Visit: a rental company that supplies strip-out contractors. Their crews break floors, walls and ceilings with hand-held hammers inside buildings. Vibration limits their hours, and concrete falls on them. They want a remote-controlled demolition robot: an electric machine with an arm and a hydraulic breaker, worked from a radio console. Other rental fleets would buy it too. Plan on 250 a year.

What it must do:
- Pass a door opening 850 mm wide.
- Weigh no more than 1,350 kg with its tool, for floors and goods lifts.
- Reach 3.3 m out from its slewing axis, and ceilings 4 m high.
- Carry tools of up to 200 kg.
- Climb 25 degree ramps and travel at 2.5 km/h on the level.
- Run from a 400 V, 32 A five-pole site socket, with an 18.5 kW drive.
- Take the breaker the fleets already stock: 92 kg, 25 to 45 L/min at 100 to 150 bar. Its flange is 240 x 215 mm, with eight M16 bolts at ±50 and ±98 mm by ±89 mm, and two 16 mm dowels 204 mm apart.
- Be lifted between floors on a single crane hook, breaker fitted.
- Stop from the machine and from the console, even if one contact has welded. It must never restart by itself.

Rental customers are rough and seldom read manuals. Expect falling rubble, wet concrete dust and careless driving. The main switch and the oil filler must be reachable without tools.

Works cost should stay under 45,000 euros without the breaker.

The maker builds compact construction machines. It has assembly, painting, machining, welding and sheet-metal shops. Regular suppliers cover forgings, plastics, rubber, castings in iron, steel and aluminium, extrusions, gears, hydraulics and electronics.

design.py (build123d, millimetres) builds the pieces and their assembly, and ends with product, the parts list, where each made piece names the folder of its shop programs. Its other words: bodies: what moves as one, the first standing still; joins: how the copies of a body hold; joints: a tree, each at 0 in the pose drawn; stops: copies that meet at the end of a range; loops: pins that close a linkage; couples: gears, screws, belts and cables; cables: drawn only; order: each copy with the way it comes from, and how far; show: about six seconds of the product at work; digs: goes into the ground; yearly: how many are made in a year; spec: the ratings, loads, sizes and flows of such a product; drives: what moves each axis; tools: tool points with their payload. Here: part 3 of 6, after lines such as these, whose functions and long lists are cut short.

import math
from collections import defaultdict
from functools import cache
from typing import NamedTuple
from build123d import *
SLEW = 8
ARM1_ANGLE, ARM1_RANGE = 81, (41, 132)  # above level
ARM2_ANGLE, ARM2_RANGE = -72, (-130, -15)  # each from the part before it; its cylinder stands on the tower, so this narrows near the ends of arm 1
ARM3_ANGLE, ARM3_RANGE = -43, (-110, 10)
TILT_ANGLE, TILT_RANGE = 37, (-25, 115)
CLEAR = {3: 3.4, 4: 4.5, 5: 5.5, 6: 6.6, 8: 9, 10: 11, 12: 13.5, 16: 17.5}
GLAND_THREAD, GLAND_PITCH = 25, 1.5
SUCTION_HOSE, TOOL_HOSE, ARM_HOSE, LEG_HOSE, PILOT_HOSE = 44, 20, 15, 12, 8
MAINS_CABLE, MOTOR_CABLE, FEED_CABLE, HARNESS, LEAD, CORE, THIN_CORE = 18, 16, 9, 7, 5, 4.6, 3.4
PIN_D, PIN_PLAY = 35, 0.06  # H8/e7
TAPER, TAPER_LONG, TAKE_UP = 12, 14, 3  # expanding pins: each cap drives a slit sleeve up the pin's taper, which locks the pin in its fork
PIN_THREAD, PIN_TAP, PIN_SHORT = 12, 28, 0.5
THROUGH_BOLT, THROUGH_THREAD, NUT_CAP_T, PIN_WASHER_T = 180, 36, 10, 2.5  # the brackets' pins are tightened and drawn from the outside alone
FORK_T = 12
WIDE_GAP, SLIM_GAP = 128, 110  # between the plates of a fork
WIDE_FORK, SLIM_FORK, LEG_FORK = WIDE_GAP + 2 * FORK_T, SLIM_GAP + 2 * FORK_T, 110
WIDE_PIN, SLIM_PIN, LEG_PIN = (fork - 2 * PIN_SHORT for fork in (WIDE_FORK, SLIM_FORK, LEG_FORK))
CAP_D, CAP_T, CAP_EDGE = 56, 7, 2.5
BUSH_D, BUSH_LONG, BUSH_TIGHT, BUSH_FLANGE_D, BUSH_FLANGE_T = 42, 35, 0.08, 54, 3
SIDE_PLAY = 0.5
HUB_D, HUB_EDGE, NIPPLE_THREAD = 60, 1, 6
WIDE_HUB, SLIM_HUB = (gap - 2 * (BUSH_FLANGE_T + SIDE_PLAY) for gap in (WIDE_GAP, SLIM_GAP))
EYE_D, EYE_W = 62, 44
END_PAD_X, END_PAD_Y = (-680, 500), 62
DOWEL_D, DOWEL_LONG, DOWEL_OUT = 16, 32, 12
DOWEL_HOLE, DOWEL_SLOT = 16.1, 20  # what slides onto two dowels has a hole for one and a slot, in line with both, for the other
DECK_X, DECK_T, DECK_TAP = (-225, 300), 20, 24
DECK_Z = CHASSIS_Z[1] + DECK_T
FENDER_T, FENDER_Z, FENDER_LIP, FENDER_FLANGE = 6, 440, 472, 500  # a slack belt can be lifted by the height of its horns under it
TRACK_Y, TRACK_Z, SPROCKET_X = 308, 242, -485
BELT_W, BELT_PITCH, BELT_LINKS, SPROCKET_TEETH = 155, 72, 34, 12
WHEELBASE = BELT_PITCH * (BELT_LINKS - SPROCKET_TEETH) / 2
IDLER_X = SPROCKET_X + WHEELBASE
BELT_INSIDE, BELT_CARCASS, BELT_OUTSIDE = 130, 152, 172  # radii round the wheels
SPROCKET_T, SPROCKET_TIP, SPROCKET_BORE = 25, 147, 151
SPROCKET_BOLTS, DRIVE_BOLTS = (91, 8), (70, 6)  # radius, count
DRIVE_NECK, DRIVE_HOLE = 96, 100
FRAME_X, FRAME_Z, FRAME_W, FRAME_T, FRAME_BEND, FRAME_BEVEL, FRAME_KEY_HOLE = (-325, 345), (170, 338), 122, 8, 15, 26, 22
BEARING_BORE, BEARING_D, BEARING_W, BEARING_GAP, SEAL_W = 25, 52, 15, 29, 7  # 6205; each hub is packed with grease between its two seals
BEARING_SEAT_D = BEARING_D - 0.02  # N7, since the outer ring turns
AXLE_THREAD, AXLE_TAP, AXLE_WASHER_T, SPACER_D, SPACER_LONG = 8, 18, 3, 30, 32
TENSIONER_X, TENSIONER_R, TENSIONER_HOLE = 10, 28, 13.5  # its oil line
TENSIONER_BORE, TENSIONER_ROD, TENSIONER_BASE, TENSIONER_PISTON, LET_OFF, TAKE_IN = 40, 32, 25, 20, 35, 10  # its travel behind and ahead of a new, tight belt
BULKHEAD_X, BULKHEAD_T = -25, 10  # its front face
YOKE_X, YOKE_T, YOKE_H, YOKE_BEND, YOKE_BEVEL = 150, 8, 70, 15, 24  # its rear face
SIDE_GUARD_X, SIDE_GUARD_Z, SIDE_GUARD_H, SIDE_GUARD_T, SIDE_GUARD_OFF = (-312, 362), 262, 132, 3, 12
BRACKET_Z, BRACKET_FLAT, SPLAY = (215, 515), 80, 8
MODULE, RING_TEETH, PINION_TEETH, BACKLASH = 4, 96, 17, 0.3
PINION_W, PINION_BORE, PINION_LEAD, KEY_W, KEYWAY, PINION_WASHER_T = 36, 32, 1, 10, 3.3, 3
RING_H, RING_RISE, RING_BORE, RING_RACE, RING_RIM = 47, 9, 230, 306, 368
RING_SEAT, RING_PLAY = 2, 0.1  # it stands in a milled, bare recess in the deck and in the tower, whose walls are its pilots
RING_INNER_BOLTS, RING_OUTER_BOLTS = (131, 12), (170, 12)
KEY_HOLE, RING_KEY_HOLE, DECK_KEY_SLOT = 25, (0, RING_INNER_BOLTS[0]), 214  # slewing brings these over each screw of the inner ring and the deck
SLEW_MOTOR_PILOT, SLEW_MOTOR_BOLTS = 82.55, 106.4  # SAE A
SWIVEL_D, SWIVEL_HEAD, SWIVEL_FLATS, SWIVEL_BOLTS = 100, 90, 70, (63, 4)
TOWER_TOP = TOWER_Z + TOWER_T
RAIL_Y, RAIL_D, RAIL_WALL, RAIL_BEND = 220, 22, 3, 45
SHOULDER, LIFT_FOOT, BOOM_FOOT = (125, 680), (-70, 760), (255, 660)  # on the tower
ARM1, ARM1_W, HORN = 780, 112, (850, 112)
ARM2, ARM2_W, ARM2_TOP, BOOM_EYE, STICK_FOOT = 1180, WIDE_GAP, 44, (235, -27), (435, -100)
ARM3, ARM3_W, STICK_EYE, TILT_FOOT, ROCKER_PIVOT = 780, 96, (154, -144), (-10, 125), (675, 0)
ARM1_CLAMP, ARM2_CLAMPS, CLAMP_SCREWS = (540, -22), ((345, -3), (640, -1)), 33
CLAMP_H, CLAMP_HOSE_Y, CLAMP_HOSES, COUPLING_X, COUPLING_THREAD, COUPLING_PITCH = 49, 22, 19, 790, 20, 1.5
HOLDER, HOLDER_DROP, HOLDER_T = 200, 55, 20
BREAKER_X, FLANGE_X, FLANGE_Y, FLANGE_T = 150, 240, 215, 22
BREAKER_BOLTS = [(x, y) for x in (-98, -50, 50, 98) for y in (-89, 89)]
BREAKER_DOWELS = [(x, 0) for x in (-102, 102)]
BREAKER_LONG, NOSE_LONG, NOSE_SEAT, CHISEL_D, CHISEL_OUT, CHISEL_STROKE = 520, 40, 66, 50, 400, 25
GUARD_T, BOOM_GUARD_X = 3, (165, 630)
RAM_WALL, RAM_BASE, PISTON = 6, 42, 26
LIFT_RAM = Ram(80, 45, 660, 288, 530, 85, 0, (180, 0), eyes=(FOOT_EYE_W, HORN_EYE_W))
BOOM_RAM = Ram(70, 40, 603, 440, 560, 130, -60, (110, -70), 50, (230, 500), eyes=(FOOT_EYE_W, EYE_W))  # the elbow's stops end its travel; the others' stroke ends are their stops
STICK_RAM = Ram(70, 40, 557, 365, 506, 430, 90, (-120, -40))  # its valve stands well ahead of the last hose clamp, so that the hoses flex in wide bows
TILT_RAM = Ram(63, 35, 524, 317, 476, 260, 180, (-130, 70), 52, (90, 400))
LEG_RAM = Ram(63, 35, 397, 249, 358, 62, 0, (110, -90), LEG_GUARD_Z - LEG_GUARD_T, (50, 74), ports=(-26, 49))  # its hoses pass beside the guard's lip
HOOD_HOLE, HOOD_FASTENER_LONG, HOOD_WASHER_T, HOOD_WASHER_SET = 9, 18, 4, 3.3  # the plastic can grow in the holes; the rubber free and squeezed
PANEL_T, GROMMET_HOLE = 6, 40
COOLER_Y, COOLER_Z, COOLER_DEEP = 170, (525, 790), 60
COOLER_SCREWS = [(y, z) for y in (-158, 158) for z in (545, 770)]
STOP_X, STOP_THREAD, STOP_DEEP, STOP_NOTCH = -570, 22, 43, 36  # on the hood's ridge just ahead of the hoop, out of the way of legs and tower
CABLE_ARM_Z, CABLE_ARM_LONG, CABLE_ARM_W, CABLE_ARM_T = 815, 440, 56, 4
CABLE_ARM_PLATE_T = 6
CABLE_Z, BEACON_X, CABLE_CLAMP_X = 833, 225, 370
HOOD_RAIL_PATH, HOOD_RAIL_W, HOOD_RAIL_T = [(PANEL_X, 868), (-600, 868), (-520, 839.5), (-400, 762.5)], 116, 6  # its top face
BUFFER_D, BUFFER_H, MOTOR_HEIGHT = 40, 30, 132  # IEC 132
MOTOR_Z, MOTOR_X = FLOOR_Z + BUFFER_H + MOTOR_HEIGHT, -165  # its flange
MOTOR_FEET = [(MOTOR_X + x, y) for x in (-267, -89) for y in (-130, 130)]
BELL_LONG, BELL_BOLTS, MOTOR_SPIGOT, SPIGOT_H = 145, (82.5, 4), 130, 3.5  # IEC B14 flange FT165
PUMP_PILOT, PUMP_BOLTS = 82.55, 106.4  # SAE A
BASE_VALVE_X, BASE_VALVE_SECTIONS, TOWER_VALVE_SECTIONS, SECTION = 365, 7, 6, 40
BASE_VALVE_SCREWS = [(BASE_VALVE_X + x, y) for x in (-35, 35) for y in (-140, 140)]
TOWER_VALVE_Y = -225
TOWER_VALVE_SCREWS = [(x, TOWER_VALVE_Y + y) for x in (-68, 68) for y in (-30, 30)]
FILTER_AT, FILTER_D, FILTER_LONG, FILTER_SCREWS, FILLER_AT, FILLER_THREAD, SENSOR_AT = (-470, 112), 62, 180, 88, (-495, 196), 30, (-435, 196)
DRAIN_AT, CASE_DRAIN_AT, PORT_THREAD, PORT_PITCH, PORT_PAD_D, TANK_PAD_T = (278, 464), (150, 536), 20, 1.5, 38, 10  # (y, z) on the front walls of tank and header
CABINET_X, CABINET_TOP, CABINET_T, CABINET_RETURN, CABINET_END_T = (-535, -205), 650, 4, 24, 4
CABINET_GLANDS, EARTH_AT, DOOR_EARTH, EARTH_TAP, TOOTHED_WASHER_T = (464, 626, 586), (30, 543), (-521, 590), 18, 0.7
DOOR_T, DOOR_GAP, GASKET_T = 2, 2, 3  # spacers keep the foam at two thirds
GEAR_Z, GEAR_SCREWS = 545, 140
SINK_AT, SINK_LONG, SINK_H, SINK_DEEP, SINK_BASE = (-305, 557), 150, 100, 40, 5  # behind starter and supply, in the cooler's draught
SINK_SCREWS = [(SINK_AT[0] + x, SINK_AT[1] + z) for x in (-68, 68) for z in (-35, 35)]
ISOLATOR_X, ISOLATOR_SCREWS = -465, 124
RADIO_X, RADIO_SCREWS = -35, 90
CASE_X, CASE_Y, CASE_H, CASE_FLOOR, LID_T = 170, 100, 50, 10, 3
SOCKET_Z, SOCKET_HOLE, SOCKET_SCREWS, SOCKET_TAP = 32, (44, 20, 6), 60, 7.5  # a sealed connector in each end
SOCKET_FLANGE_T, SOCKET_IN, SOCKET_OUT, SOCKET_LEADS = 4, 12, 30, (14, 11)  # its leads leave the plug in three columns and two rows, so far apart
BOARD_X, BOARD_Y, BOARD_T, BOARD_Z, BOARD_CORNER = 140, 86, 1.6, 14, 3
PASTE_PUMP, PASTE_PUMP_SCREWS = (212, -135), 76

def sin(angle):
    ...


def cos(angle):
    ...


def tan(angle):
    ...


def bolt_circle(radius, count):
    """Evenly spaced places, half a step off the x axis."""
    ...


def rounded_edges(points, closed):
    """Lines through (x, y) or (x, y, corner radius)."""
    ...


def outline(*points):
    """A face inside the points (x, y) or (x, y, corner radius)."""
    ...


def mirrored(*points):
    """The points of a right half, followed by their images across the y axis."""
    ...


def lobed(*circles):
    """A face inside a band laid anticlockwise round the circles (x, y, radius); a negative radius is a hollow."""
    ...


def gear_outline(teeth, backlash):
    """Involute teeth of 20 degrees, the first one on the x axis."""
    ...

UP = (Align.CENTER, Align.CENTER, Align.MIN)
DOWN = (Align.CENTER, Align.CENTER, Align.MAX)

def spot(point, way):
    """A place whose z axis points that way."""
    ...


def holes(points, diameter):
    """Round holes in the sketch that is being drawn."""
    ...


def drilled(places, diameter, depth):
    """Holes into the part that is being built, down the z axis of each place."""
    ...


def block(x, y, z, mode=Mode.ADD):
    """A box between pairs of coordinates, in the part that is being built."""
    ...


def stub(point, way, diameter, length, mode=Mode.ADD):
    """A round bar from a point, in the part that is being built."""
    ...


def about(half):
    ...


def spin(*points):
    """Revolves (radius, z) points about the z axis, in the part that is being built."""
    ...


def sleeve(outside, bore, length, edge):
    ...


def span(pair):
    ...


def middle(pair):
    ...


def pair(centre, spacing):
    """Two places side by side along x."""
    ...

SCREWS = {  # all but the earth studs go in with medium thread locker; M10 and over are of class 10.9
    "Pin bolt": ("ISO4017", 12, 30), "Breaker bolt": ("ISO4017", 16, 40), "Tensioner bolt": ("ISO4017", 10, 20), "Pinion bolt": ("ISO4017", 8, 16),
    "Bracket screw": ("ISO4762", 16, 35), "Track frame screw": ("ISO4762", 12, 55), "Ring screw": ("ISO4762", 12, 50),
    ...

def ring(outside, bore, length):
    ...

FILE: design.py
def make_lock_nut():
    with BuildPart() as part:
        with BuildSketch():
            RegularPolygon(5, 6, major_radius=False)
        extrude(amount=5.2)
        spin((0, 5.2), (4.7, 5.2), (4, 7), (0, 7))
        drilled([(0, 0, 7)], 6, 7)
    return part.part


@cache
def make_grease_nipple():
    with BuildPart() as part:
        with BuildSketch():
            RegularPolygon(3.5, 6, major_radius=False)
        extrude(amount=3)
        spin((0, -5.5), (NIPPLE_THREAD / 2, -5.5), (NIPPLE_THREAD / 2, 3), (2.4, 4.4), (2.4, 5.8), (3.25, 6.8), (3.25, 7.9), (1.6, 10.5), (0, 10.5))
    return part.part


def make_taper_sleeve():
    """Drawn spread, with z = 0 on the outer face of its fork; it stands proud by more than the fork's plates, weld and coat stray, so that the cap bears on it alone."""
    bore = [((PIN_D - PIN_PLAY) / 2 - (z + PIN_SHORT + TAPER_LONG) * tan(TAPER), z) for z in (TAKE_UP, -FORK_T)]
    with BuildPart() as part:
        spin((PIN_D / 2, -FORK_T), (PIN_D / 2, TAKE_UP), *bore)
        block((0, PIN_D), about(0.75), (-FORK_T, TAKE_UP), Mode.SUBTRACT)  # slit
    return part.part


def make_pin_washer():
    return ring(24, 13, PIN_WASHER_T)


def make_axle_washer():
    return ring(37, 8.4, AXLE_WASHER_T)


def make_hood_washer():
    return ring(20, 6.4, HOOD_WASHER_T)


def make_hood_pad():
    return ring(20, 7, HOOD_WASHER_T)


def make_hood_fastener():
    """Its ring is folded down round the head."""
    with BuildPart() as part:
        spin((0, -HOOD_FASTENER_LONG), (3, -HOOD_FASTENER_LONG), (3, 0), (10, 0), (10, 1.5), (5.5, 1.5), (5.5, 5, 1.5), (0, 5))
        with BuildSketch(Plane.XY.offset(2)):
            Circle(12)
            Circle(9.5, mode=Mode.SUBTRACT)
            split(bisect_by=Plane.YZ)
            Rectangle(2.5, 24, align=(Align.MAX, Align.CENTER))
        extrude(amount=2.2)
    return part.part


def make_pinion_washer():
    return ring(40, 8.4, PINION_WASHER_T)


def make_guard_spacer():
    return ring(18, 9, SIDE_GUARD_OFF - SIDE_GUARD_T)


def make_board_spacer():
    return ring(6, 3.2, BOARD_Z - CASE_FLOOR)


def make_bearing_inner_ring():
    return ring(33.6, BEARING_BORE, BEARING_W)


def make_bearing_outer_ring():
    return ring(BEARING_D, 33.7, BEARING_W)


def make_bearing_spacer():
    return ring(SPACER_D, BEARING_BORE + 0.5, BEARING_GAP)


def make_wheel_spacer():
    """The seal's lips run on it, and it carries the axle in the beam."""
    return sleeve(SPACER_D, BEARING_BORE, SPACER_LONG, 0.3)


def make_wheel_seal():
    """Its dust lip faces +z, its sprung lip the grease."""
    lip, seat = SPACER_D / 2, BEARING_SEAT_D / 2
    with BuildPart() as part:
        spin((seat, 0.5), (seat - 0.5, 0), (seat - 2.5, 0), (seat - 2.5, SEAL_W - 2), (lip + 2.5, SEAL_W - 2), (lip + 2.5, 0.5), (lip + 1.5, 0.5), (lip, 2),
             (lip + 1.2, SEAL_W - 2), (lip, SEAL_W - 0.7), (lip, SEAL_W), (seat, SEAL_W))
    return part.part


def make_hole_plug():
    """Its rubber stem is squeezed in the hole."""
    stem = KEY_HOLE / 2 + 0.4
    with BuildPart() as part:
        spin((0, 0), (stem - 3, 0), (stem - 3, -10), (stem - 1.5, -10), (stem, -8), (stem, 0), (stem + 3, 0), (stem + 3, 2, 1), (0, 2))
    return part.part


def make_toothed_washer():
    return ring(11, 6.4, TOOTHED_WASHER_T)


def make_door_spacer():
    return ring(7, 4.2, DOOR_GAP)


def make_door_gasket():
    """Drawn at its free thickness, on the door's inner face. It runs inside the screws."""
    wide, high = span(CABINET_X), CABINET_TOP - FENDER_Z - 2 * CABINET_RETURN
    with BuildPart() as part:
        with BuildSketch():
            with Locations((middle(CABINET_X), middle((FENDER_Z, CABINET_TOP)))):
                Rectangle(wide + 2 * CABINET_END_T, high + 12)
                Rectangle(wide - 4, high, mode=Mode.SUBTRACT)
        extrude(amount=-GASKET_T)
    return part.part


def make_rubber_mount():
    with BuildPart() as part:
        Cylinder(BUFFER_D / 2, BUFFER_H, align=UP)
        drilled([Pos(0, 0, BUFFER_H), spot((0, 0, 0), (0, 0, -1))], 8, 13)
    return part.part


def make_grommet():
    bore, long = GROMMET_HOLE / 2 - 3, PANEL_T + CABLE_ARM_PLATE_T
    with BuildPart() as part:
        spin((bore, -long, 1), (GROMMET_HOLE / 2, -long), (GROMMET_HOLE / 2, 0), (GROMMET_HOLE / 2 + 3, 0), (GROMMET_HOLE / 2 + 3, 2), (bore, 2, 1))
    return part.part


def make_dowel():
    with BuildPart() as part:
        Cylinder(DOWEL_D / 2, DOWEL_LONG, align=UP)
        chamfer(part.edges().filter_by(GeomType.CIRCLE), DOWEL_D / 10)
    return part.part


GLAND_IN, GLAND_OUT = 10, 24


def make_cable_gland():
    with BuildPart() as part:
        with BuildSketch():
            RegularPolygon(14.5, 6, major_radius=False)
        extrude(amount=6)
        spin((0, -GLAND_IN), (GLAND_THREAD / 2, -GLAND_IN), (GLAND_THREAD / 2, 8), (14, 8), (14, GLAND_OUT, 5), (0, GLAND_OUT))
        Cylinder(MAINS_CABLE / 2, 60, mode=Mode.SUBTRACT)  # the most that it clamps
    return part.part


def make_vent_plug():
    with BuildPart() as part:
        with BuildSketch():
            RegularPolygon(14.5, 6, major_radius=False)
        extrude(amount=6)
        spin((0, -GLAND_IN), (GLAND_THREAD / 2, -GLAND_IN), (GLAND_THREAD / 2, 12, 3), (0, 12))
    return part.part


def make_module_connector():
    wide, high, corner = SOCKET_HOLE
    with BuildPart() as part:
        with BuildSketch(Plane.XY.offset(-SOCKET_IN)):
            RectangleRounded(wide - 0.4, high - 0.4, corner)
        extrude(amount=SOCKET_IN + SOCKET_OUT)
        with BuildSketch():
            RectangleRounded(SOCKET_SCREWS + 10, high + 10, corner)  # flange, on a moulded seal
            holes(pair((0, 0), SOCKET_SCREWS), CLEAR[4])
        extrude(amount=SOCKET_FLANGE_T)
        with BuildSketch(Plane.XY.offset(SOCKET_FLANGE_T + 2)):
            RectangleRounded(wide + 4, high + 6, corner)  # plug
        extrude(amount=SOCKET_OUT - SOCKET_FLANGE_T - 2)
        block(about(6), (0, high / 2 + 7), (SOCKET_FLANGE_T + 2, SOCKET_OUT - 6))  # latch
    return part.part


# ================================================================ bought units
NIPPLE_LONG = 16

def nipples(points, way, diameter=14, length=NIPPLE_LONG):
    """Hose nipples on the part that is being built."""
    for point in points:
        stub(point, way, diameter, length)


def ram_valve(ram):
    """The frame of a cylinder's holding valve: z points away from the barrel, from its skin."""
    return Pos(ram.valve_at, 0, 0) * Rot(ram.valve_roll, 0, 0) * Pos(0, 0, ram.bore / 2 + RAM_WALL)


def ram_ports(ram):
    """The two nipples of that valve, each as a place whose z axis points along its hose."""
    if ram.valve_roll == 0:
        spots = [spot((ram.ports[0], y, 20), (-1, 0, 0)) for y in about(ram.ports[1])]
    elif ram.valve_roll == 180:
        spots = [spot((x, -24, 16), (0, -1, 0)) for x in about(13)]
    else:
        spots = [spot((x, 0, 14), (0, 0, 1)) for x in about(13)]
    return [ram_valve(ram) * place for place in spots]


def eye(x, width, greased):
    """A cylinder's eye with its grease nipple; the bronze bushes in it come with the cylinder."""
    centre, way = Pos(x, 0, 0) * Rot(90, 0, 0), Vector(cos(greased), 0, sin(greased))
    with Locations(centre):
        Cylinder(EYE_D / 2, width)
    add(spot(centre.position + way * (EYE_D / 2 - 0.5), way) * make_grease_nipple())
    with Locations(centre):
        Cylinder(PIN_D / 2, width, mode=Mode.SUBTRACT)


def barrel(ram):
    outside, start = ram.bore / 2 + RAM_WALL, RAM_BASE - 8
    high, wide = {0: (32, 48), 180: (28, 48)}.get(ram.valve_roll, (14, 30))
    if ram is LEG_RAM:
        high = ram.guard_z - outside
    with BuildPart() as part:
        wall = [(start, 0), (start, outside - 4), (start + 4, outside), (ram.front - 22, outside), (ram.front - 21, outside - 1),
                (ram.front - 20, outside), (ram.front - 3, outside), (ram.front, outside - 3), (ram.front, 0)]
        revolve(outline(*wall), Axis.X)
        block((0, 36), about(EYE_W / 2), about(EYE_W / 2))
        eye(0, ram.eyes[0], ram.greased[0])
        with Locations(ram_valve(ram) * Pos(0, 0, high)):
            Box(52, wide, high + 12, align=DOWN)
        if ram is LEG_RAM:
            with Locations(ram_valve(ram) * Pos(ram.ports[0] + 9, 0, 20)):
                Box(18, 2 * ram.ports[1] + 15, 20)  # port bar
        with Locations(*ram_ports(ram)):
            Cylinder(7, 14, align=UP)
        for x in ram.guard_screws:
            stub((x, 0, 0), (0, 0, 1), 22, ram.guard_z)
        stub((RAM_BASE, 0, 0), (1, 0, 0), ram.bore, ram.stroke + PISTON, Mode.SUBTRACT)
        stub((RAM_BASE, 0, 0), (1, 0, 0), ram.rod + 0.1, ram.front, Mode.SUBTRACT)
        if ram.guard_screws:
            drilled([(x, 0, ram.guard_z) for x in ram.guard_screws], 8, 12)
    return part.part


def rod(ram):
    """Drawn fully in."""
    with BuildPart() as part:
        stub((RAM_BASE, 0, 0), (1, 0, 0), ram.bore - 0.1, PISTON)
        stub((RAM_BASE, 0, 0), (1, 0, 0), ram.rod, ram.closed - RAM_BASE - 19)
        eye(ram.closed, ram.eyes[1], ram.greased[1])
    return part.part


def make_lift_barrel():
    return barrel(LIFT_RAM)


def make_lift_rod():
    return rod(LIFT_RAM)


def make_boom_barrel():
    return barrel(BOOM_RAM)


def make_boom_rod():
    return rod(BOOM_RAM)


def make_stick_barrel():
    return barrel(STICK_RAM)


def make_stick_rod():
    return rod(STICK_RAM)


def make_tilt_barrel():
    return barrel(TILT_RAM)


def make_tilt_rod():
    return rod(TILT_RAM)


def make_leg_barrel():
    return barrel(LEG_RAM)


def make_leg_rod():
    return rod(LEG_RAM)


def belt_link(k):
    """The place of one pitch of the belt, from the sprocket's top on backward: z points outward, from the wheels' line of centres."""
    bend, run = SPROCKET_TEETH / 2, (BELT_LINKS - SPROCKET_TEETH) / 2
    half, k = divmod(k, bend + run)
    start = Pos(IDLER_X if half else SPROCKET_X, 0, TRACK_Z) * Rot(0, 180 * half, 0)
    return start * Rot(0, -180 * min(k, bend) / bend, 0) * Pos(-BELT_PITCH * max(k - bend, 0), 0, 0)


def make_track_belt():
    cores = [belt_link(k + 0.5) for k in range(BELT_LINKS)]
    lug = Plane.XZ * outline((-19, BELT_CARCASS - 4), (19, BELT_CARCASS - 4), (11, BELT_OUTSIDE), (-11, BELT_OUTSIDE))
    horn = Plane.XZ * outline((-13, BELT_INSIDE + 2), (-6, BELT_INSIDE - 19), (6, BELT_INSIDE - 19), (13, BELT_INSIDE + 2))
    with BuildPart() as part:
        with BuildSketch(Plane.XZ):
            with Locations((SPROCKET_X + WHEELBASE / 2, TRACK_Z)):
                SlotCenterToCenter(WHEELBASE, 2 * BELT_CARCASS)
                SlotCenterToCenter(WHEELBASE, 2 * BELT_INSIDE, mode=Mode.SUBTRACT)
        extrude(amount=BELT_W / 2, both=True)
        add([core * Solid.extrude(Pos(0, side * 22) * horn, (0, side * 14, 0)) for core in cores for side in (-1, 1)])
        add([core * Solid.extrude(Pos(0, -BELT_W / 2 + 22 * (k % 2)) * lug, (0, BELT_W - 22, 0)) for k, core in enumerate(cores)])  # staggered tread
        with Locations(*(belt_link(k) * Pos(0, 0, BELT_INSIDE + 10) for k in range(BELT_LINKS))):
            Box(39, SPROCKET_T + 5, 32, mode=Mode.SUBTRACT)
    return part.part


DRIVE_FACE = -FRAME_W / 2  # z runs outward from the belt's middle
DRIVE_END = DRIVE_FACE - 92
DRIVE_PORTS = [(x, DRIVE_NECK / 2 - 14, DRIVE_END + 24) for x in about(16)]


def make_track_motor():
    with BuildPart() as part:
        spin((0, DRIVE_END), (DRIVE_NECK / 2 - 4, DRIVE_END), (DRIVE_NECK / 2, DRIVE_END + 4), (DRIVE_NECK / 2, DRIVE_FACE), (85, DRIVE_FACE),
             (85, DRIVE_FACE + 16), (45, DRIVE_FACE + 16), (45, 0), (55, 0), (55, 40), (0, 40))
        drilled([spot((x, y, DRIVE_FACE), (0, 0, -1)) for x, y in bolt_circle(*DRIVE_BOLTS)], 10, 16)
        for port in DRIVE_PORTS:
            stub(port, (0, 1, 0), 17, 20, Mode.SUBTRACT)
    return part.part


def make_track_hub():
    face, radius = -SPROCKET_T / 2, (SPROCKET_BORE - 0.6) / 2
    with BuildPart() as part:
        spin((45.1, DRIVE_FACE + 17), (radius, DRIVE_FACE + 17), (radius, face - 13), (104, face - 13), (104, face), (radius, face), (radius, 72, 8), (0, 72),
             (0, 40.1), (55.1, 40.1), (55.1, -0.1), (45.1, -0.1))
        drilled([(x, y, face) for x, y in bolt_circle(*SPROCKET_BOLTS)], 10, 13)
        stub((0, 0, 72), (0, 0, 1), 22, 4)  # oil plug
    return part.part


TENSIONER_LONG = YOKE_X - BULKHEAD_X


def make_track_tensioner():
    with BuildPart() as part:
        Cylinder(TENSIONER_R, 125, align=UP)
        stub((52, 0, 20), (0, 0, 1), 44, 85)  # accumulator
        block((0, 52), about(10), (25, 50))
        with BuildSketch(Plane.YZ.offset(-TENSIONER_R - 12)):  # let-off valve, reached from below
            with Locations((0, TENSIONER_X - BULKHEAD_X)):
                RegularPolygon(8.5, 6, major_radius=False)
        extrude(amount=16)
        stub((0, 0, TENSIONER_BASE), (0, 0, 1), TENSIONER_BORE, LET_OFF + TENSIONER_PISTON + TAKE_IN, Mode.SUBTRACT)
        stub((0, 0, TENSIONER_BASE), (0, 0, 1), TENSIONER_ROD + 0.1, TENSIONER_LONG, Mode.SUBTRACT)
        drilled([spot((0, 0, 0), (0, 0, -1))], 10, 20)
    return part.part


def make_tensioner_rod():
    start = TENSIONER_BASE + LET_OFF
    with BuildPart() as part:
        stub((0, 0, start), (0, 0, 1), TENSIONER_BORE - 0.1, TENSIONER_PISTON)
        stub((0, 0, start), (0, 0, 1), TENSIONER_ROD, TENSIONER_LONG - start)
        drilled([Pos(0, 0, TENSIONER_LONG)], 10, 20)
    return part.part


MOTOR_BOX = (-150, -55, 160)  # where the cable enters its terminal box, from the flange


MOTOR_SHAFT, PUMP_SHAFT = (38, 10, 3), (19.05, 4.76, 2.1)  # diameter, key's width and height; IEC 132 and SAE A
SHAFT_ENDS = (80, 104)  # in the coupling, from the motor's flange
COUPLING_HUB, COUPLING_SPIDER = 35, 20  # it ends 4 short of the pump's spigot, and neither shaft bottoms in it


def rotor_outline(play):
    """Half the section of the motor's rotor, with its shaft."""
    shaft, drum = MOTOR_SHAFT[0] / 2 + play, 58 + play
    return outline((-330 - play, 0), (-330 - play, shaft), (-290 - play, shaft), (-290 - play, drum), (play - 70, drum), (play - 70, shaft), (SHAFT_ENDS[0], shaft), (SHAFT_ENDS[0], 0))


def key(shaft, x, mode=Mode.ADD):
    diameter, wide, high = shaft
    block(x, about(wide / 2), (0, diameter / 2 + high), mode)


def make_motor_rotor():
    with BuildPart() as part:
        revolve(rotor_outline(0), Axis.X)
        key(MOTOR_SHAFT, (10, SHAFT_ENDS[0] - 2))
    return part.part


def swash_outline(play):
    """Half the section of the pump's shaft and cylinder drum, from the pump's flange."""
    shaft, drum, end = PUMP_SHAFT[0] / 2 + play, 32 + play, SHAFT_ENDS[1] - BELL_LONG
    return outline((end, 0), (end, shaft), (30 - play, shaft), (30 - play, drum), (95 + play, drum), (95 + play, 0))


def make_pump_shaft():
    with BuildPart() as part:
        revolve(swash_outline(0), Axis.X)
        key(PUMP_SHAFT, (SHAFT_ENDS[1] - BELL_LONG + 2, -10))
    return part.part


def make_electric_motor():
    with BuildPart() as part:
        with BuildSketch(Plane.YZ.offset(-30)):
            Circle(106)
            with PolarLocations(106, 28):
                Rectangle(28, 4)
        extrude(amount=-300)
        revolve(outline((0, 0), (0, 100), (-18, 100), (-18, 90), (-330, 90), (-330, 121), (-432, 121, 25), (-432, 0)), Axis.X)
        stub((0, 0, 0), (1, 0, 0), MOTOR_SPIGOT - 0.02, SPIGOT_H)
        revolve(rotor_outline(0.1), Axis.X, mode=Mode.SUBTRACT)
        for x, y in MOTOR_FEET[::2]:
            block((x - MOTOR_X - 22, x - MOTOR_X + 22), about(-y + 20), (-MOTOR_HEIGHT, 10 - MOTOR_HEIGHT))
            block((x - MOTOR_X - 22, x - MOTOR_X + 22), about(80), (-MOTOR_HEIGHT, -60))
        block((MOTOR_BOX[0] - 55, MOTOR_BOX[0] + 55), about(55), (90, 178))
        drilled([(x - MOTOR_X, y, 10 - MOTOR_HEIGHT) for x, y in MOTOR_FEET], CLEAR[8], 10)
        drilled([spot((0, y, z), (1, 0, 0)) for y, z in bolt_circle(*BELL_BOLTS)], 10, 16)
        drilled([spot(MOTOR_BOX, (0, -1, 0))], 24, 12)
    return part.part


def make_shaft_coupling():
    motor_end, motor, pump = SHAFT_ENDS[0], MOTOR_SHAFT[0] / 2, PUMP_SHAFT[0] / 2
    pump_hub = motor_end + COUPLING_SPIDER
    start, end = motor_end - COUPLING_HUB, pump_hub + COUPLING_HUB
    with BuildPart() as part:
        revolve(outline((start, motor), (start, 32.5), (end, 32.5), (end, pump), (pump_hub, pump), (pump_hub, 15), (motor_end + 2, 15), (motor_end + 2, motor)), Axis.X)
        key(MOTOR_SHAFT, (0, motor_end), Mode.SUBTRACT)
        key(PUMP_SHAFT, (pump_hub, BELL_LONG), Mode.SUBTRACT)
    return part.part


def make_bell_housing():
    with BuildPart() as part:
        recess = [(58, SPIGOT_H + 0.5), (MOTOR_SPIGOT / 2, SPIGOT_H + 0.5), (MOTOR_SPIGOT / 2, 0.5), (MOTOR_SPIGOT / 2 + 0.5, 0)]
        spin(*recess, (100, 0), (100, 13), (68, 13), (68, BELL_LONG), (PUMP_PILOT / 2, BELL_LONG), (PUMP_PILOT / 2, BELL_LONG - 18), (58, BELL_LONG - 18))
        drilled([(x, y, 13) for x, y in bolt_circle(*BELL_BOLTS)], CLEAR[10], 13)
        drilled([(0, y, BELL_LONG) for y in about(PUMP_BOLTS / 2)], 10, 16)
    return part.part


PUMP_PORTS = {"suction": ((132, 35, 70), (0.75, 0.42, 0.51), 40), "pressure": ((140, -60, 10), (0, -1, 0), 20), "sensing": ((140, -36, -78), (0, -1, 0), 10),
              "drain": ((40, 56, 44), (-0.5, 0.8, 0.35), 14)}


def make_piston_pump():
    with BuildPart() as part:
        with BuildSketch(Plane.YZ):
            add(lobed((PUMP_BOLTS / 2, 0, 13), (0, 0, 50), (-PUMP_BOLTS / 2, 0, 13), (0, 0, 50)))
            holes([(y, 0) for y in about(PUMP_BOLTS / 2)], CLEAR[10])
        extrude(amount=12)
        with BuildSketch(Plane.YZ.offset(12)):
            RectangleRounded(84, 116, 26)
        extrude(amount=158)
        stub((0, 0, 0), (-1, 0, 0), PUMP_PILOT - 0.05, 6)
        block((110, 168), about(22), (-95, -50))  # load-sensing regulator with torque limiter
        for tip, way, diameter in PUMP_PORTS.values():
            stub(tip, -Vector(way), diameter, 30 + diameter / 2)
        revolve(swash_outline(0.1), Axis.X, mode=Mode.SUBTRACT)
    return part.part


def section_at(k, count):
    """Along a valve block from its middle: the inlet is section -1."""
    return (k + 1 - count / 2) * SECTION + (5 if k >= 0 else 0)


COIL_RAIL_X, COIL_RAIL_Z, VALVE_PORT_X, INLET_PORT_Y = -70, 66, 22, 13
BANK = 4  # valves on one wiring rail, and so on one plug of the board


def valve_block(count, high):
    """Sections along y, with nipples on the top face. Each has its two coils as a twin solenoid toward -x, and its spring's cap toward +x."""
    half = (count * SECTION + 50) / 2
    block(about(45), (-half, 50 - half), (0, high + 4))
    block(about(40), about(half - 1), (4, high - 4))
    for k in range(count):
        y = section_at(k, count)
        block(about(45), (y - SECTION / 2 + 1, y + SECTION / 2), (0, high))
        for z in (18, 41):
            stub((0, y, z), (-1, 0, 0), 26, 84)
        stub((0, y, 30), (1, 0, 0), 30, 57)
        nipples([(x, y, high) for x in about(VALVE_PORT_X)], (0, 0, 1))
    for first, last in ((0, BANK - 1), (BANK, count - 1)):
        block((COIL_RAIL_X - 8, COIL_RAIL_X + 8), (section_at(first, count) - 14, section_at(last, count) + 14), (52, COIL_RAIL_Z))  # wiring rail over the coils
        nipples([(COIL_RAIL_X, section_at(first, count), COIL_RAIL_Z)], (0, 0, 1), 13, 10)
    nipples([(x, section_at(-1, count) + y, high + 4) for x in about(VALVE_PORT_X) for y in about(INLET_PORT_Y)], (0, 0, 1), 18, 12)


BASE_VALVE_H, TOWER_VALVE_H = 95, 80


def make_base_valve_block():
    with BuildPart() as part:
        valve_block(BASE_VALVE_SECTIONS, BASE_VALVE_H)
        drilled([spot((x - BASE_VALVE_X, y, 0), (0, 0, -1)) for x, y in BASE_VALVE_SCREWS], 8, 16)
    return part.part


TOWER_VALVE_HALF = (TOWER_VALVE_SECTIONS * SECTION + 50) / 2


def make_tower_valve_block():
    """It stands on its inlet end, on a foot plate."""
    with BuildPart() as part:
        valve_block(TOWER_VALVE_SECTIONS, TOWER_VALVE_H)
        block(about(80), (-TOWER_VALVE_HALF, 8 - TOWER_VALVE_HALF), (0, TOWER_VALVE_H))
        drilled([spot((x, -TOWER_VALVE_HALF + 8, y - TOWER_VALVE_Y + TOWER_VALVE_H / 2), (0, 1, 0)) for x, y in TOWER_VALVE_SCREWS], CLEAR[8], 8)
    return part.part


def make_slew_ring_inner():
    race = (RING_RACE - RING_PLAY) / 2
    with BuildPart() as part:
        spin((RING_BORE / 2, 0), (race - 0.5, 0), (race, 0.5), (race, 18), (race + 6, 24), (race, 30), (race, RING_H), (RING_BORE / 2, RING_H))
        drilled([(x, y, RING_H) for x, y in bolt_circle(*RING_INNER_BOLTS)], CLEAR[12], RING_H)
        drilled([(x, y, RING_H) for x, y in bolt_circle(*RING_INNER_BOLTS)], 20, 13)
    return part.part


def make_slew_ring_gear():
    race, top = (RING_RACE + RING_PLAY) / 2, RING_RISE + RING_H
    with BuildPart() as part:
        with BuildSketch(Plane.XY.offset(RING_RISE)):
            add(gear_outline(RING_TEETH, BACKLASH))
        extrude(amount=35)
        rim = (RING_RIM - RING_PLAY) / 2
        spin((0, RING_RISE), (rim, RING_RISE), (rim, top - 0.5), (rim - 0.5, top), (0, top))
        revolve(Plane.XZ * outline((0, 0), (race, 0), (race, 17.9), (race + 6.1, 24), (race, 30.1), (race, top), (0, top)), Axis.Z, mode=Mode.SUBTRACT)
        drilled([(x, y, top) for x, y in bolt_circle(*RING_OUTER_BOLTS)], 12, 28)
    return part.part


PINION_RISE = DECK_T - RING_SEAT + RING_RISE - 1  # above the motor's flange
SLEW_MOTOR_PORTS = [(20, -46, z) for z in (-98, -122)]


def make_slew_motor():
    with BuildPart() as part:
        with BuildSketch():
            add(lobed((0, SLEW_MOTOR_BOLTS / 2, 14), (0, 0, 48), (0, -SLEW_MOTOR_BOLTS / 2, 14), (0, 0, 48)))
            holes([(0, y) for y in about(SLEW_MOTOR_BOLTS / 2)], CLEAR[12])
        extrude(amount=-14)
        brake = [(0, -205), (42, -205, 6), (42, -152), (40, -151), (42, -150)]
        spin(*brake, (42, 0), (SLEW_MOTOR_PILOT / 2 - 0.03, 0), (SLEW_MOTOR_PILOT / 2 - 0.03, 6), (0, 6))
        block((-34, 20), (-58, -20), (-135, -85))  # holding and relief valves
        nipples(SLEW_MOTOR_PORTS, (1, 0, 0))
        stub((0, 0, 6), (0, 0, -1), 40.1, 50, Mode.SUBTRACT)
        stub((0, 0, -44), (0, 0, -1), 56.1, 30, Mode.SUBTRACT)
    return part.part


def make_slew_motor_shaft():
    top = PINION_RISE + PINION_W - 0.5
    with BuildPart() as part:
        spin((0, -73.9), (28, -73.9), (28, -44.1), (20, -44.1), (20, PINION_RISE), (PINION_BORE / 2 - 0.01, PINION_RISE), (PINION_BORE / 2 - 0.01, top), (0, top))
        block((0, PINION_BORE / 2 + 3), about(KEY_W / 2 - 0.01), (PINION_RISE + 2, top - 2))
        drilled([(0, 0, top)], 8, 19)
    return part.part


SWIVEL_PORT_Z, SWIVEL_TOP = 124, 168  # above the deck
SWIVEL_INLETS = [(SWIVEL_D / 2 - 14, y, -45) for y in (-24, 0, 24)]


def make_swivel_housing():
    with BuildPart() as part:
        spin((10, -88), (SWIVEL_D / 2 - 0.03, -88, 4), (SWIVEL_D / 2 - 0.03, 0), (75, 0), (75, 10), (30.1, 10), (30.1, -60), (36.1, -60), (36.1, -76), (10, -76))
        drilled([(x, y, 10) for x, y in bolt_circle(*SWIVEL_BOLTS)], CLEAR[8], 10)
        for port in SWIVEL_INLETS:
            stub(port, (1, 0, 0), 21, 20, Mode.SUBTRACT)
    return part.part


def make_swivel_spindle():
    key = TOWER_TOP - DECK_Z
    with BuildPart() as part:
        spin((0, -75.9), (36, -75.9), (36, -60.1), (30, -60.1), (30, 10.1), (SWIVEL_HEAD / 2, 10.1), (SWIVEL_HEAD / 2, 138), (30, 138), (30, SWIVEL_TOP, 6), (0, SWIVEL_TOP))
        for side in (-1, 1):
            block(about(50), (side * SWIVEL_FLATS / 2, side * 50), (key - 1, 138), Mode.SUBTRACT)
    return part.part


COOLER_PORTS = [(18 - COOLER_Y, z, COOLER_DEEP) for z in (COOLER_Z[0] + 30, COOLER_Z[1] - 40)]
FILTER_INLET = (0, -32, 24)


def make_oil_cooler():
    """z runs forward from the rear panel; the fan sits in a round shroud."""
    with BuildPart() as part:
        block(about(COOLER_Y), COOLER_Z, (0, COOLER_DEEP))
        with Locations((0, middle(COOLER_Z), 0)):
            with GridLocations(0, 16, 1, 15):
                Box(2 * COOLER_Y - 50, 8, 2 * COOLER_DEEP, mode=Mode.SUBTRACT)
        with BuildSketch(Plane.XY.offset(COOLER_DEEP)):
            with Locations((0, middle(COOLER_Z))):
                Circle(span(COOLER_Z) / 2 - 4)
                Circle(span(COOLER_Z) / 2 - 9, mode=Mode.SUBTRACT)
                Circle(42)
                with PolarLocations(82, 7):
                    Rectangle(88, 26)
        extrude(amount=48)
        drilled([spot((y, z, 0), (0, 0, -1)) for y, z in COOLER_SCREWS], 8, 14)
        nipples(COOLER_PORTS, (0, 0, 1), 22)
    return part.part


def make_return_filter():
    with BuildPart() as part:
        with BuildSketch():
            add(lobed((FILTER_SCREWS / 2, 0, 8), (0, 0, 38), (-FILTER_SCREWS / 2, 0, 8), (0, 0, 38)))
            holes(pair((0, 0), FILTER_SCREWS), CLEAR[6])
        extrude(amount=6)
        spin((0, -FILTER_LONG), (FILTER_D / 2, -FILTER_LONG, 10), (FILTER_D / 2, 0), (35, 0), (35, 44, 8), (14, 44), (14, 52), (0, 52))
        nipples([FILTER_INLET], (0, -1, 0), 22)
    return part.part


def make_filler_breather():
    with BuildPart() as part:
        spin((0, -125), (2, -125), (2, -12), (FILLER_THREAD / 2, -12), (FILLER_THREAD / 2, 0), (26, 0), (26, 26, 6), (0, 26))
    return part.part


def make_level_sensor():
    with BuildPart() as part:
        with BuildSketch():
            RegularPolygon(13.5, 6, major_radius=False)
        extrude(amount=8)
        spin((0, -160), (4, -160), (4, -125), (9, -125), (9, -105), (4, -105), (4, -12), (10, -12), (10, 0), (7, 0), (7, 14), (0, 14))
    return part.part


DRAIN_INLET = (0, -12, 17)


def make_drain_elbow():
    with BuildPart() as part:
        with BuildSketch():
            RegularPolygon(13.5, 6, major_radius=False)
        extrude(amount=6)
        spin((0, -10), (PORT_THREAD / 2, -10), (PORT_THREAD / 2, 0), (12.5, 0), (12.5, 26, 4), (0, 26))
        nipples([DRAIN_INLET], (0, -1, 0))
    return part.part


def make_drain_valve():
    with BuildPart() as part:
        with BuildSketch():
            RegularPolygon(13.5, 6, major_radius=False)
        extrude(amount=8)
        spin((0, -10), (PORT_THREAD / 2, -10), (PORT_THREAD / 2, 0), (12, 0), (12, 22, 2), (0, 22))
    return part.part


SWITCHGEAR = {"Safety relay": (22.5, 100, 96), "Line contactor": (55, 112, 96), "Soft starter": (56, 124, 104), "Power supply": (63, 124, 102)}  # wide, high, deep


def gear_terminal(piece, pole, side):
    """The floor of one of its six terminals: poles -1, 0 and 1, above (side 1) or below."""
    wide, high, deep = SWITCHGEAR[piece]
    return spot((0.3 * pole * wide, side * (high / 2 - 10), deep - 42), (0, side, 0))


def switchgear(piece):
    """A unit for the cabinet's back wall, with a foot above and below and a terminal step at each end."""
    wide, high, deep = SWITCHGEAR[piece]
    with BuildPart() as part:
        block(about(wide / 2), about(high / 2), (0, deep - 26))
        block(about(wide / 2), about(high / 2 - 18), (0, deep))
        block(about(8), about(GEAR_SCREWS / 2 + 7), (0, 3))
        drilled([(0, y, 3) for y in about(GEAR_SCREWS / 2)], CLEAR[4], 3)
        with Locations(*(gear_terminal(piece, pole, side) for pole in (-1, 0, 1) for side in (-1, 1))):
            Cylinder(min(4.5, 0.13 * wide), 10, align=UP, mode=Mode.SUBTRACT)
    return part.part


def make_safety_relay():
    return switchgear("Safety relay")


def make_line_contactor():
    return switchgear("Line contactor")


def make_soft_starter():
    return switchgear("Soft starter")


def make_power_supply():
    return switchgear("Power supply")


def make_heat_sink():
    with BuildPart() as part:
        Box(SINK_LONG, SINK_H, SINK_BASE, align=UP)
        with GridLocations(0, (SINK_H - 2) / 10, 1, 11):
            Box(SINK_LONG - 28, 2, SINK_DEEP, align=UP)
        drilled([(x - SINK_AT[0], z - SINK_AT[1], SINK_BASE) for x, z in SINK_SCREWS], CLEAR[4], SINK_BASE)
    return part.part


def make_main_switch():
    with BuildPart() as part:
        block(about(55), about(36), (0, 48))
        fillet(part.edges().filter_by(Axis.Z), 6)
        block(about(ISOLATOR_SCREWS / 2 + 7), about(8), (0, 3))
        stub((0, 0, 48), (0, 0, 1), 52, 6)
        block(about(28), about(6), (48, 70))
        drilled([(x, y, 3) for x, y in pair((0, 0), ISOLATOR_SCREWS)], CLEAR[4], 3)
    return part.part


def make_radio_receiver():
    with BuildPart() as part:
        block(about(36), about(45), (0, 42))
        fillet(part.edges().filter_by(Axis.Z), 8)
        block(about(RADIO_SCREWS / 2 + 8), about(9), (0, 4))
        stub((0, -30, 42), (0, 0, 1), 10, 80)  # aerial
        drilled([(x, y, 4) for x, y in pair((0, 0), RADIO_SCREWS)], CLEAR[5], 4)
    return part.part


def make_paste_pump():
    with BuildPart() as part:
        block(about(PASTE_PUMP_SCREWS / 2 + 9), about(14), (0, 8))
        block(about(26), about(26), (0, 52))
        spin((0, 52), (27, 52), (27, 190, 10), (0, 190))
        drilled([(x, y, 8) for x, y in pair((0, 0), PASTE_PUMP_SCREWS)], CLEAR[8], 8)
    return part.part


def make_work_lamp():
    """Its foot is a saddle on the rail; it shines along +x."""
    with BuildPart() as part:
        with BuildSketch(Plane.YZ.offset(-8)):
            with Locations((0, 66)):
                RectangleRounded(84, 84, 16)
        extrude(amount=30)
        with Locations((-22, 0, 66)):
            with GridLocations(0, 11, 1, 7):
                Box(30, 3, 66)
        block(about(12), about(14), (-7, 30))
        stub((-12, 0, -RAIL_D / 2 - 0.1), (1, 0, 0), RAIL_D + 0.2, 24, Mode.SUBTRACT)
        drilled([spot((0, 0, -7), (0, 0, -1))], 6, 25)
    return part.part


def make_lamp_lens():
    with BuildPart() as part:
        with BuildSketch(Plane.YZ.offset(22)):
            with Locations((0, 66)):
                RectangleRounded(74, 74, 12)
        extrude(amount=4)
    return part.part


def make_warning_lamp():
    with BuildPart() as part:
        spin((0, 0), (44, 0), (44, 8), (38, 8), (36, 24, 10), (0, 26))
        drilled([spot((x, y, 0), (0, 0, -1)) for x, y in pair((0, 0), 70)], 5, 7.5)
    return part.part


def make_stop_button():
    with BuildPart() as part:
        spin((0, -15), (STOP_THREAD / 2, -15), (STOP_THREAD / 2, 0), (14.75, 0), (14.75, 9), (9, 9), (9, 16), (20, 16, 1.5), (20, 30, 9.5), (0, 30))
    return part.part


def make_stop_contacts():
    with BuildPart() as part:
        stub((0, 0, -HOOD_RAIL_T), (0, 0, -1), 29, 15)
        block(about(10), about(19), (-STOP_DEEP - HOOD_RAIL_T, -15 - HOOD_RAIL_T))
        drilled([(0, 0, -HOOD_RAIL_T)], STOP_THREAD, 11)
    return part.part


def make_cable_saddle():
    with BuildPart() as part:
        block(about(10), about(19.5), (0, 26))
        stub((-10, 0, CABLE_Z - CABLE_ARM_Z - CABLE_ARM_T), (1, 0, 0), MAINS_CABLE, 20, Mode.SUBTRACT)
        drilled([(0, y, 26) for y in about(15)], CLEAR[4], 26)
    return part.part


PLUG_LONG, COUPLER_LONG = 150, 235


def make_mains_plug():
    with BuildPart() as part:
        spin((0, 0), (17, 0), (19, 34), (24, 36), (38, 88, 20), (38, 106), (44, 106), (44, 114), (31.5, 114), (31.5, PLUG_LONG), (28, PLUG_LONG), (28, 116), (0, 116))
        with Locations((0, 0, 116)):
            with PolarLocations(15, 5):  # IEC 60309, 32 A
                Cylinder(3, 30, align=UP)
    return part.part


def make_mains_coupler():
    with BuildPart() as part:
        spin((31.7, 114), (37, 114), (37, 156, 10), (24, 196, 20), (17, 204), (16, COUPLER_LONG), (0, COUPLER_LONG), (0, PLUG_LONG + 0.2), (31.7, PLUG_LONG + 0.2))
    return part.part


CLAMP_BORES = [(0, CLAMP_HOSE_Y, TOOL_HOSE), *((y, CLAMP_HOSE_Y, ARM_HOSE) for y in about(CLAMP_HOSES)), (0, 39, PILOT_HOSE)]


def make_hose_clamp():
    """z stands out from the arm's side; the hoses run along x."""
    with BuildPart() as part:
        block(about(15), about(CLAMP_SCREWS + 8), (0, CLAMP_H))
        fillet(part.edges().filter_by(Axis.Z), 4)
        for y, z, bore in CLAMP_BORES:
            stub((-15, y, z), (1, 0, 0), bore + 0.4, 30, Mode.SUBTRACT)
        drilled([(0, y, CLAMP_H) for y in about(CLAMP_SCREWS)], CLEAR[6], CLAMP_H)
    return part.part


def make_lifting_ring():
    bar = 14
    path = Wire(rounded_edges([(0, -27, 8), (68, -27, 26), (68, 27, 26), (0, 27, 8)], closed=True))
    with BuildPart() as part:
        with BuildSketch(Plane(Vector(0, 0, 10) + path @ 0, z_dir=path % 0)):
            Circle(bar / 2)
        sweep(path=Pos(0, 0, 10) * path)
        extrude(Plane.XZ * outline(*mirrored((20, 0), (16, 26, 10))), 17, both=True)
    return part.part


COUPLING_LONG = 96


def make_tool_coupling():
    with BuildPart() as part:
        spin((6, -16), (COUPLING_THREAD / 2, -16), (COUPLING_THREAD / 2, 0), (15, 0), (15, 30), (17.5, 32),
             (17.5, 62), (14, 64), (14, COUPLING_LONG), (6, COUPLING_LONG))  # ISO 16028, size 12.5
    return part.part


BREAKER_PORT = (96, -98)  # y and z of each hose nipple's foot
BREAKER_NIPPLES = {side: spot((0, side * (BREAKER_PORT[0] - 6), BREAKER_PORT[1] - 8), (0, side * 3, 4)) for side in (-1, 1)}
PASTE_INLET = (-102, -40, -115)
CHISEL_HEAD = -400


def chisel_head(play):
    """Its flats keep the chisel from turning."""
    x, y = CHISEL_D / 2 + 8 + play, CHISEL_D / 2 + 1 + play
    return Pos(0, 0, CHISEL_HEAD - 20) * outline(*mirrored((x, -y, 12), (x, y, 12)))


def make_breaker_body():
    """One casting, hanging from its flange; piston, spool and gas charge are inside it."""
    with BuildPart() as part:
        with BuildSketch():
            RectangleRounded(FLANGE_X, FLANGE_Y, 15)
            holes(BREAKER_BOLTS, CLEAR[16])
            holes(BREAKER_DOWELS, DOWEL_HOLE)
        extrude(amount=-FLANGE_T)
        fillet(part.faces().sort_by(Axis.Z)[0].outer_wire().edges(), 4)
        spin((0, -300), (62, -300), (66, -210, 200), (76, -150, 200), (76, -FLANGE_T - 12), (82, -FLANGE_T), (0, -FLANGE_T))
        for z, x, y, corner in ((-235, 100, 84, 36), (-300, 160, 128, 30)):
            with BuildSketch(Plane.XY.offset(z)):
                RectangleRounded(x, y, corner)
        loft()
        with BuildSketch(Plane.XY.offset(-300)):
            RectangleRounded(160, 128, 30)
        extrude(amount=-170)
        with BuildSketch(Plane.XY.offset(-470)):
            RectangleRounded(176, 142, 28)
        collar = extrude(amount=470 - BREAKER_LONG, mode=Mode.PRIVATE)
        add(collar.fillet(6, collar.edges().filter_by(Plane.XY)))
        with BuildSketch(Plane.YZ):  # port bosses
            add(outline(*mirrored((55, -190), (104, -160, 12), (114, BREAKER_PORT[1], 12), (55, BREAKER_PORT[1]))))
        bosses = extrude(amount=30, both=True, mode=Mode.PRIVATE)
        add(bosses.fillet(10, bosses.edges().filter_by(Plane.YZ)))
        cover = spot((PASTE_INLET[0], 0, -130), (-1, 0, 0))  # of the accumulator, with its seam and sunk screws
        with Locations(cover):
            Cylinder(58, -PASTE_INLET[0], align=DOWN)
        with BuildSketch(Plane(cover).offset(-14)):
            Circle(58)
            Circle(56.5, mode=Mode.SUBTRACT)
        extrude(amount=-1.5, mode=Mode.SUBTRACT)
        with BuildSketch(Plane(cover)):
            with Locations(*bolt_circle(46, 6)):
                Circle(8)
                Circle(6.5, mode=Mode.SUBTRACT)
                RegularPolygon(3, 6, major_radius=False)
        extrude(amount=-5, mode=Mode.SUBTRACT)
        with Locations(*BREAKER_NIPPLES.values()):
            Cylinder(11, 30, align=UP)
        nipples([PASTE_INLET], (-1, 0, 0), 10)
        with BuildSketch(Plane.YZ.offset(76)):  # the oval pins that keep the chisel
            with Locations(*((y, -390) for y in about(24))):
                SlotOverall(34, 16, rotation=90)
        extrude(amount=6, mode=Mode.SUBTRACT)
        for side in (-1, 1):  # ribbed flanks
            with BuildSketch(Plane.XZ.offset(side * 64)):
                with Locations((0, -385)):
                    with GridLocations(0, 37, 1, 4):
                        RectangleRounded(84, 28, 6)
            extrude(amount=6, both=True, mode=Mode.SUBTRACT)
        stub((0, 0, -BREAKER_LONG), (0, 0, 1), NOSE_SEAT, NOSE_LONG, Mode.SUBTRACT)
        stub((0, 0, -BREAKER_LONG), (0, 0, 1), CHISEL_D + 0.2, BREAKER_LONG + CHISEL_HEAD, Mode.SUBTRACT)
        extrude(chisel_head(0.1), 20 + CHISEL_STROKE, mode=Mode.SUBTRACT)
    return part.part


def make_breaker_nose():
    """The chisel's wear bush."""
    bore, face = CHISEL_D / 2 + 0.1, -BREAKER_LONG
    with BuildPart() as part:
        spin((bore, face + NOSE_LONG), (NOSE_SEAT / 2, face + NOSE_LONG), (NOSE_SEAT / 2, face), (42, face), (42, face - NOSE_LONG, 6), (bore, face - NOSE_LONG))
    return part.part


CHISEL_TIP = -BREAKER_LONG - NOSE_LONG - CHISEL_OUT


def make_chisel():
    half = CHISEL_D / 2
    with BuildPart() as part:
        spin((0, CHISEL_TIP), (3, CHISEL_TIP), (half, CHISEL_TIP + 85), (half, CHISEL_HEAD), (0, CHISEL_HEAD))
        extrude(chisel_head(0), 20)
    return part.part


# ================================================================ how it goes together
places, bodies, joins = defaultdict(list), defaultdict(list, base=[]), []
joints, stops, loops, couples, drives, cables = [], [], [], [], [], []
X, Y, Z = Vector(1, 0, 0), Vector(0, 1, 0), Vector(0, 0, 1)
SIDES = {"right": -1, "left": 1}


def point_in(frame, point):
    return [round(v, 3) for v in (frame * Pos(*point)).position]


def way_in(frame, way):
    return [round(v, 6) for v in ((frame * Pos(*way)).position - frame.position).normalized()]


def upright(y=0):
    """Stands a flat plate on edge, square to y."""
    return Pos(0, y, 0) * Rot(90, 0, 0)


def swung(point, angle):
    """The frame of a link that is pinned at (x, z) and raised by the angle."""
    return Pos(point[0], 0, point[1]) * Rot(0, -angle, 0)


def crosswise(point, y, way):
    return spot((point[0], y, point[1]), (0, way, 0))

class Stage:
    """Copies that are put together at one bench. Places and ways are given in its frame."""

    def __init__(self, name, body, frame=Location()):
        self.name, self.body, self.frame, self.steps = name, body, frame, []

    def within(self, frame, body=None):
        """The same bench, seen from another frame or body."""
        other = Stage(self.name, body or self.body, frame)
        other.steps = self.steps
        return other

    def copy(self, piece, place):
        places[piece].append(self.frame * place)
        bodies[self.body].append(name := f"{piece}-{len(places[piece])}")
        return name

    def step(self, names, way=None, travel=0):
        self.steps.append({"put": names} | ({"from": way_in(self.frame, way), "travel": travel} if way else {}))

    def lead_in(self, names, *moves):
        """Copies whose way is several straight moves, given from their place outward."""
        self.steps.append({"put": names, "path": [[round(move.length * v, 2) for v in way_in(self.frame, move)] for move in moves]})

    def thread_in(self, piece, spots, *moves):
        self.lead_in([self.copy(piece, place) for place in spots], *moves)

    def put(self, piece, place=Location(), way=None, travel=60, **joined):
        name = self.copy(piece, place)
        self.step([name], way, travel)
        joins.extend([name, other, kind] for kind, others in joined.items() for other in others)
        return name

    def put_all(self, piece, spots, travel=None):
        """Screws, washers and the like, which all come down their own z axis."""
        spots = [s if isinstance(s, Location) else Pos(*s) for s in spots]
        by_way = defaultdict(list)
        for place in spots:
            by_way[tuple(way_in(place, Z))].append(self.copy(piece, place))
        for way, names in by_way.items():
            self.step(names, way, travel or SCREWS[piece][2] + 8)
        return [name for names in by_way.values() for name in names]

    def take(self, stage, way, travel):
        self.steps.append({"group": stage.name, "steps": stage.steps})
        self.step(["@" + stage.name], way, travel)

    def hub(self, kind, point, nipple_angle, plates):
        """A hub welded through its plates; gives what is needed to bush it later."""
        length, frame = SLIM_HUB if kind == "Slim hub" else WIDE_HUB, swung(point, nipple_angle)
        return self.put(kind, frame * Pos(0, -length / 2) * Rot(-90, 0, 0), -Y, length + 10, weld=plates), frame, length

    def bush(self, *hubs):
        for name, frame, length in hubs:
            for side in (-1, 1):
                self.put("Pivot bush", frame * crosswise((0, 0), side * length / 2, side), side * Y, BUSH_LONG + 10, press=[name])
            self.put_all("Grease nipple", [frame * spot((HUB_D / 2, 0, 0), X)], 120)

    def boss(self, kind, point, side, plate, eye_w=EYE_W):
        return self.put(kind, crosswise(point, side * (eye_w / 2 + SIDE_PLAY), side), side * Y, 70, weld=[plate])

    def wedge(self, face, piece):
        """A slit sleeve, which its bolt presses up the taper until it is tight in the bore of that plate or boss."""
        gaps = [(place.position - (self.frame * face).position).length for place in places[piece]]
        joins.append([*self.put_all("Taper sleeve", [face], 20), f"{piece}-{gaps.index(min(gaps)) + 1}", "press"])

    def pin(self, kind, point, fork):
        """An expanding pin: its bolts wedge the sleeves between it and the fork, so that it can neither turn nor slide there."""
        length = {"Wide pin": WIDE_PIN, "Slim pin": SLIM_PIN, "Leg pin": LEG_PIN}[kind]
        self.put(kind, crosswise(point, -length / 2, 1), -Y, length + 5)
        faces = [crosswise(point, side * (length / 2 + PIN_SHORT), side) for side in (-1, 1)]
        for face in faces:
            self.wedge(face, fork)
        self.put_all("Pin cap", [face * Pos(0, 0, TAKE_UP) for face in faces], 15)
        self.put_all("Pin bolt", [face * Pos(0, 0, TAKE_UP + CAP_T) for face in faces])

    def through_pin(self, point, outward, fork):
        """An expanding pin whose inner end faces the chassis: one bolt from the outer side draws both caps."""
        self.put("Bracket pin", crosswise(point, -WIDE_PIN / 2, 1), outward * Y, WIDE_PIN + 5)
        inner, outer = (crosswise(point, side * WIDE_FORK / 2, side) for side in (-outward, outward))
        for face, piece in zip((inner, outer), fork):
            self.wedge(face, piece)
        self.put_all("Nut cap", [inner * Pos(0, 0, TAKE_UP)], 15)
        for piece, rise in (("Pin cap", 0), ("Pin washer", CAP_T)):
            self.put_all(piece, [outer * Pos(0, 0, TAKE_UP + rise)], 15)
        self.put_all("Through bolt", [outer * Pos(0, 0, TAKE_UP + CAP_T + PIN_WASHER_T)], THROUGH_BOLT + 8)


def hinge(name, on, moves, frame, axis=-Y, limits=None, pose=0):
    joints.append({"name": name, "type": "hinge", "on": on, "moves": moves, "at": point_in(frame, (0, 0, 0)), "axis": way_in(frame, axis)})
    if limits:
        joints[-1]["range"] = [limit - pose for limit in limits]


def seen_from(frame, other, point):
    """(x, z) in one frame of a point (x, z) of another."""
    where = (frame.inverse() * other * Pos(point[0], 0, point[1])).position
    return where.X, where.Z


class Actuator:
    """A cylinder between a foot pin on one link and a rod pin on another, with its joints."""

    def __init__(self, name, kind, ram, on, frame, foot, pushes, other, eye_at, flip=False):
        reach = Vector(seen_from(frame, other, eye_at)) - Vector(foot)
        self.name, self.kind, self.ram, self.out = name, kind, ram, reach.length - ram.closed
        self.frame = frame * swung(foot, math.degrees(math.atan2(reach.Y, reach.X))) * (Rot(180, 0, 0) if flip else Location())
        self.barrel, self.rod = f"{name} barrel", f"{name} rod"
        hinge(f"{name} cylinder", on, self.barrel, self.frame)
        joints.append({"name": f"{name} stroke", "type": "slide", "on": self.barrel, "moves": self.rod, "at": point_in(self.frame, (ram.front, 0, 0)),
                       "axis": way_in(self.frame, X), "range": [round(-self.out, 2), round(ram.stroke - self.out, 2)]})
        loops.append({"between": [self.rod, pushes], "at": point_in(self.frame, (reach.length, 0, 0)), "axis": way_in(self.frame, Y)})

    def put(self, stage, *moves):
        here = stage.within(self.frame, self.barrel)
        self.copies = [here.copy(f"{self.kind} barrel", Location()), stage.within(self.frame, self.rod).copy(f"{self.kind} rod", Pos(self.out, 0, 0))]
        here.lead_in(self.copies, *moves)

    def guard(self, stage, piece):
        here = stage.within(self.frame, self.barrel)
        here.put(piece, Location(), Z, 120)
        here.put_all("Guard screw", [(x, 0, self.ram.guard_z + GUARD_T) for x in self.ram.guard_screws])

    def port(self, k):
        place = self.frame * ram_ports(self.ram)[k]
        return self.barrel, place * Pos(0, 0, 14)

    def drive(self, joint, lever, speed, pulling=False, **more):
        """Rated at 200 bar, 250 at the peak, on its middling lever (a leg's, with its foot down)."""
        area = math.pi / 4 * (self.ram.bore**2 - pulling * self.ram.rod**2)
        rated = round(area * 20 * lever / 1000, -1)
        drives.append({"joint": joint, "by": self.copies, "rated": rated, "peak": rated * 1.25, "speed": speed, "brake": True} | more)  # its brake is the holding valve


TOWER = Rot(0, 0, SLEW)
ARM_ONE = TOWER * swung(SHOULDER, ARM1_ANGLE)
ARM_TWO = ARM_ONE * swung((ARM1, 0), ARM2_ANGLE)
ARM_THREE = ARM_TWO * swung((ARM2, 0), ARM3_ANGLE)
TOOL = ARM_THREE * swung((ARM3, 0), TILT_ANGLE)
BREAKER = TOOL * Pos(BREAKER_X, 0, -HOLDER_DROP - HOLDER_T)
BRACKETS = {
    "rear": (Pos(END_PAD_X[0] - WIDE_GAP / 2 - FORK_T, 0, 0) * Rot(0, 0, 180), 0),
    "front": (Pos(END_PAD_X[1] + WIDE_GAP / 2 + FORK_T, 0, 0), SPLAY),
}
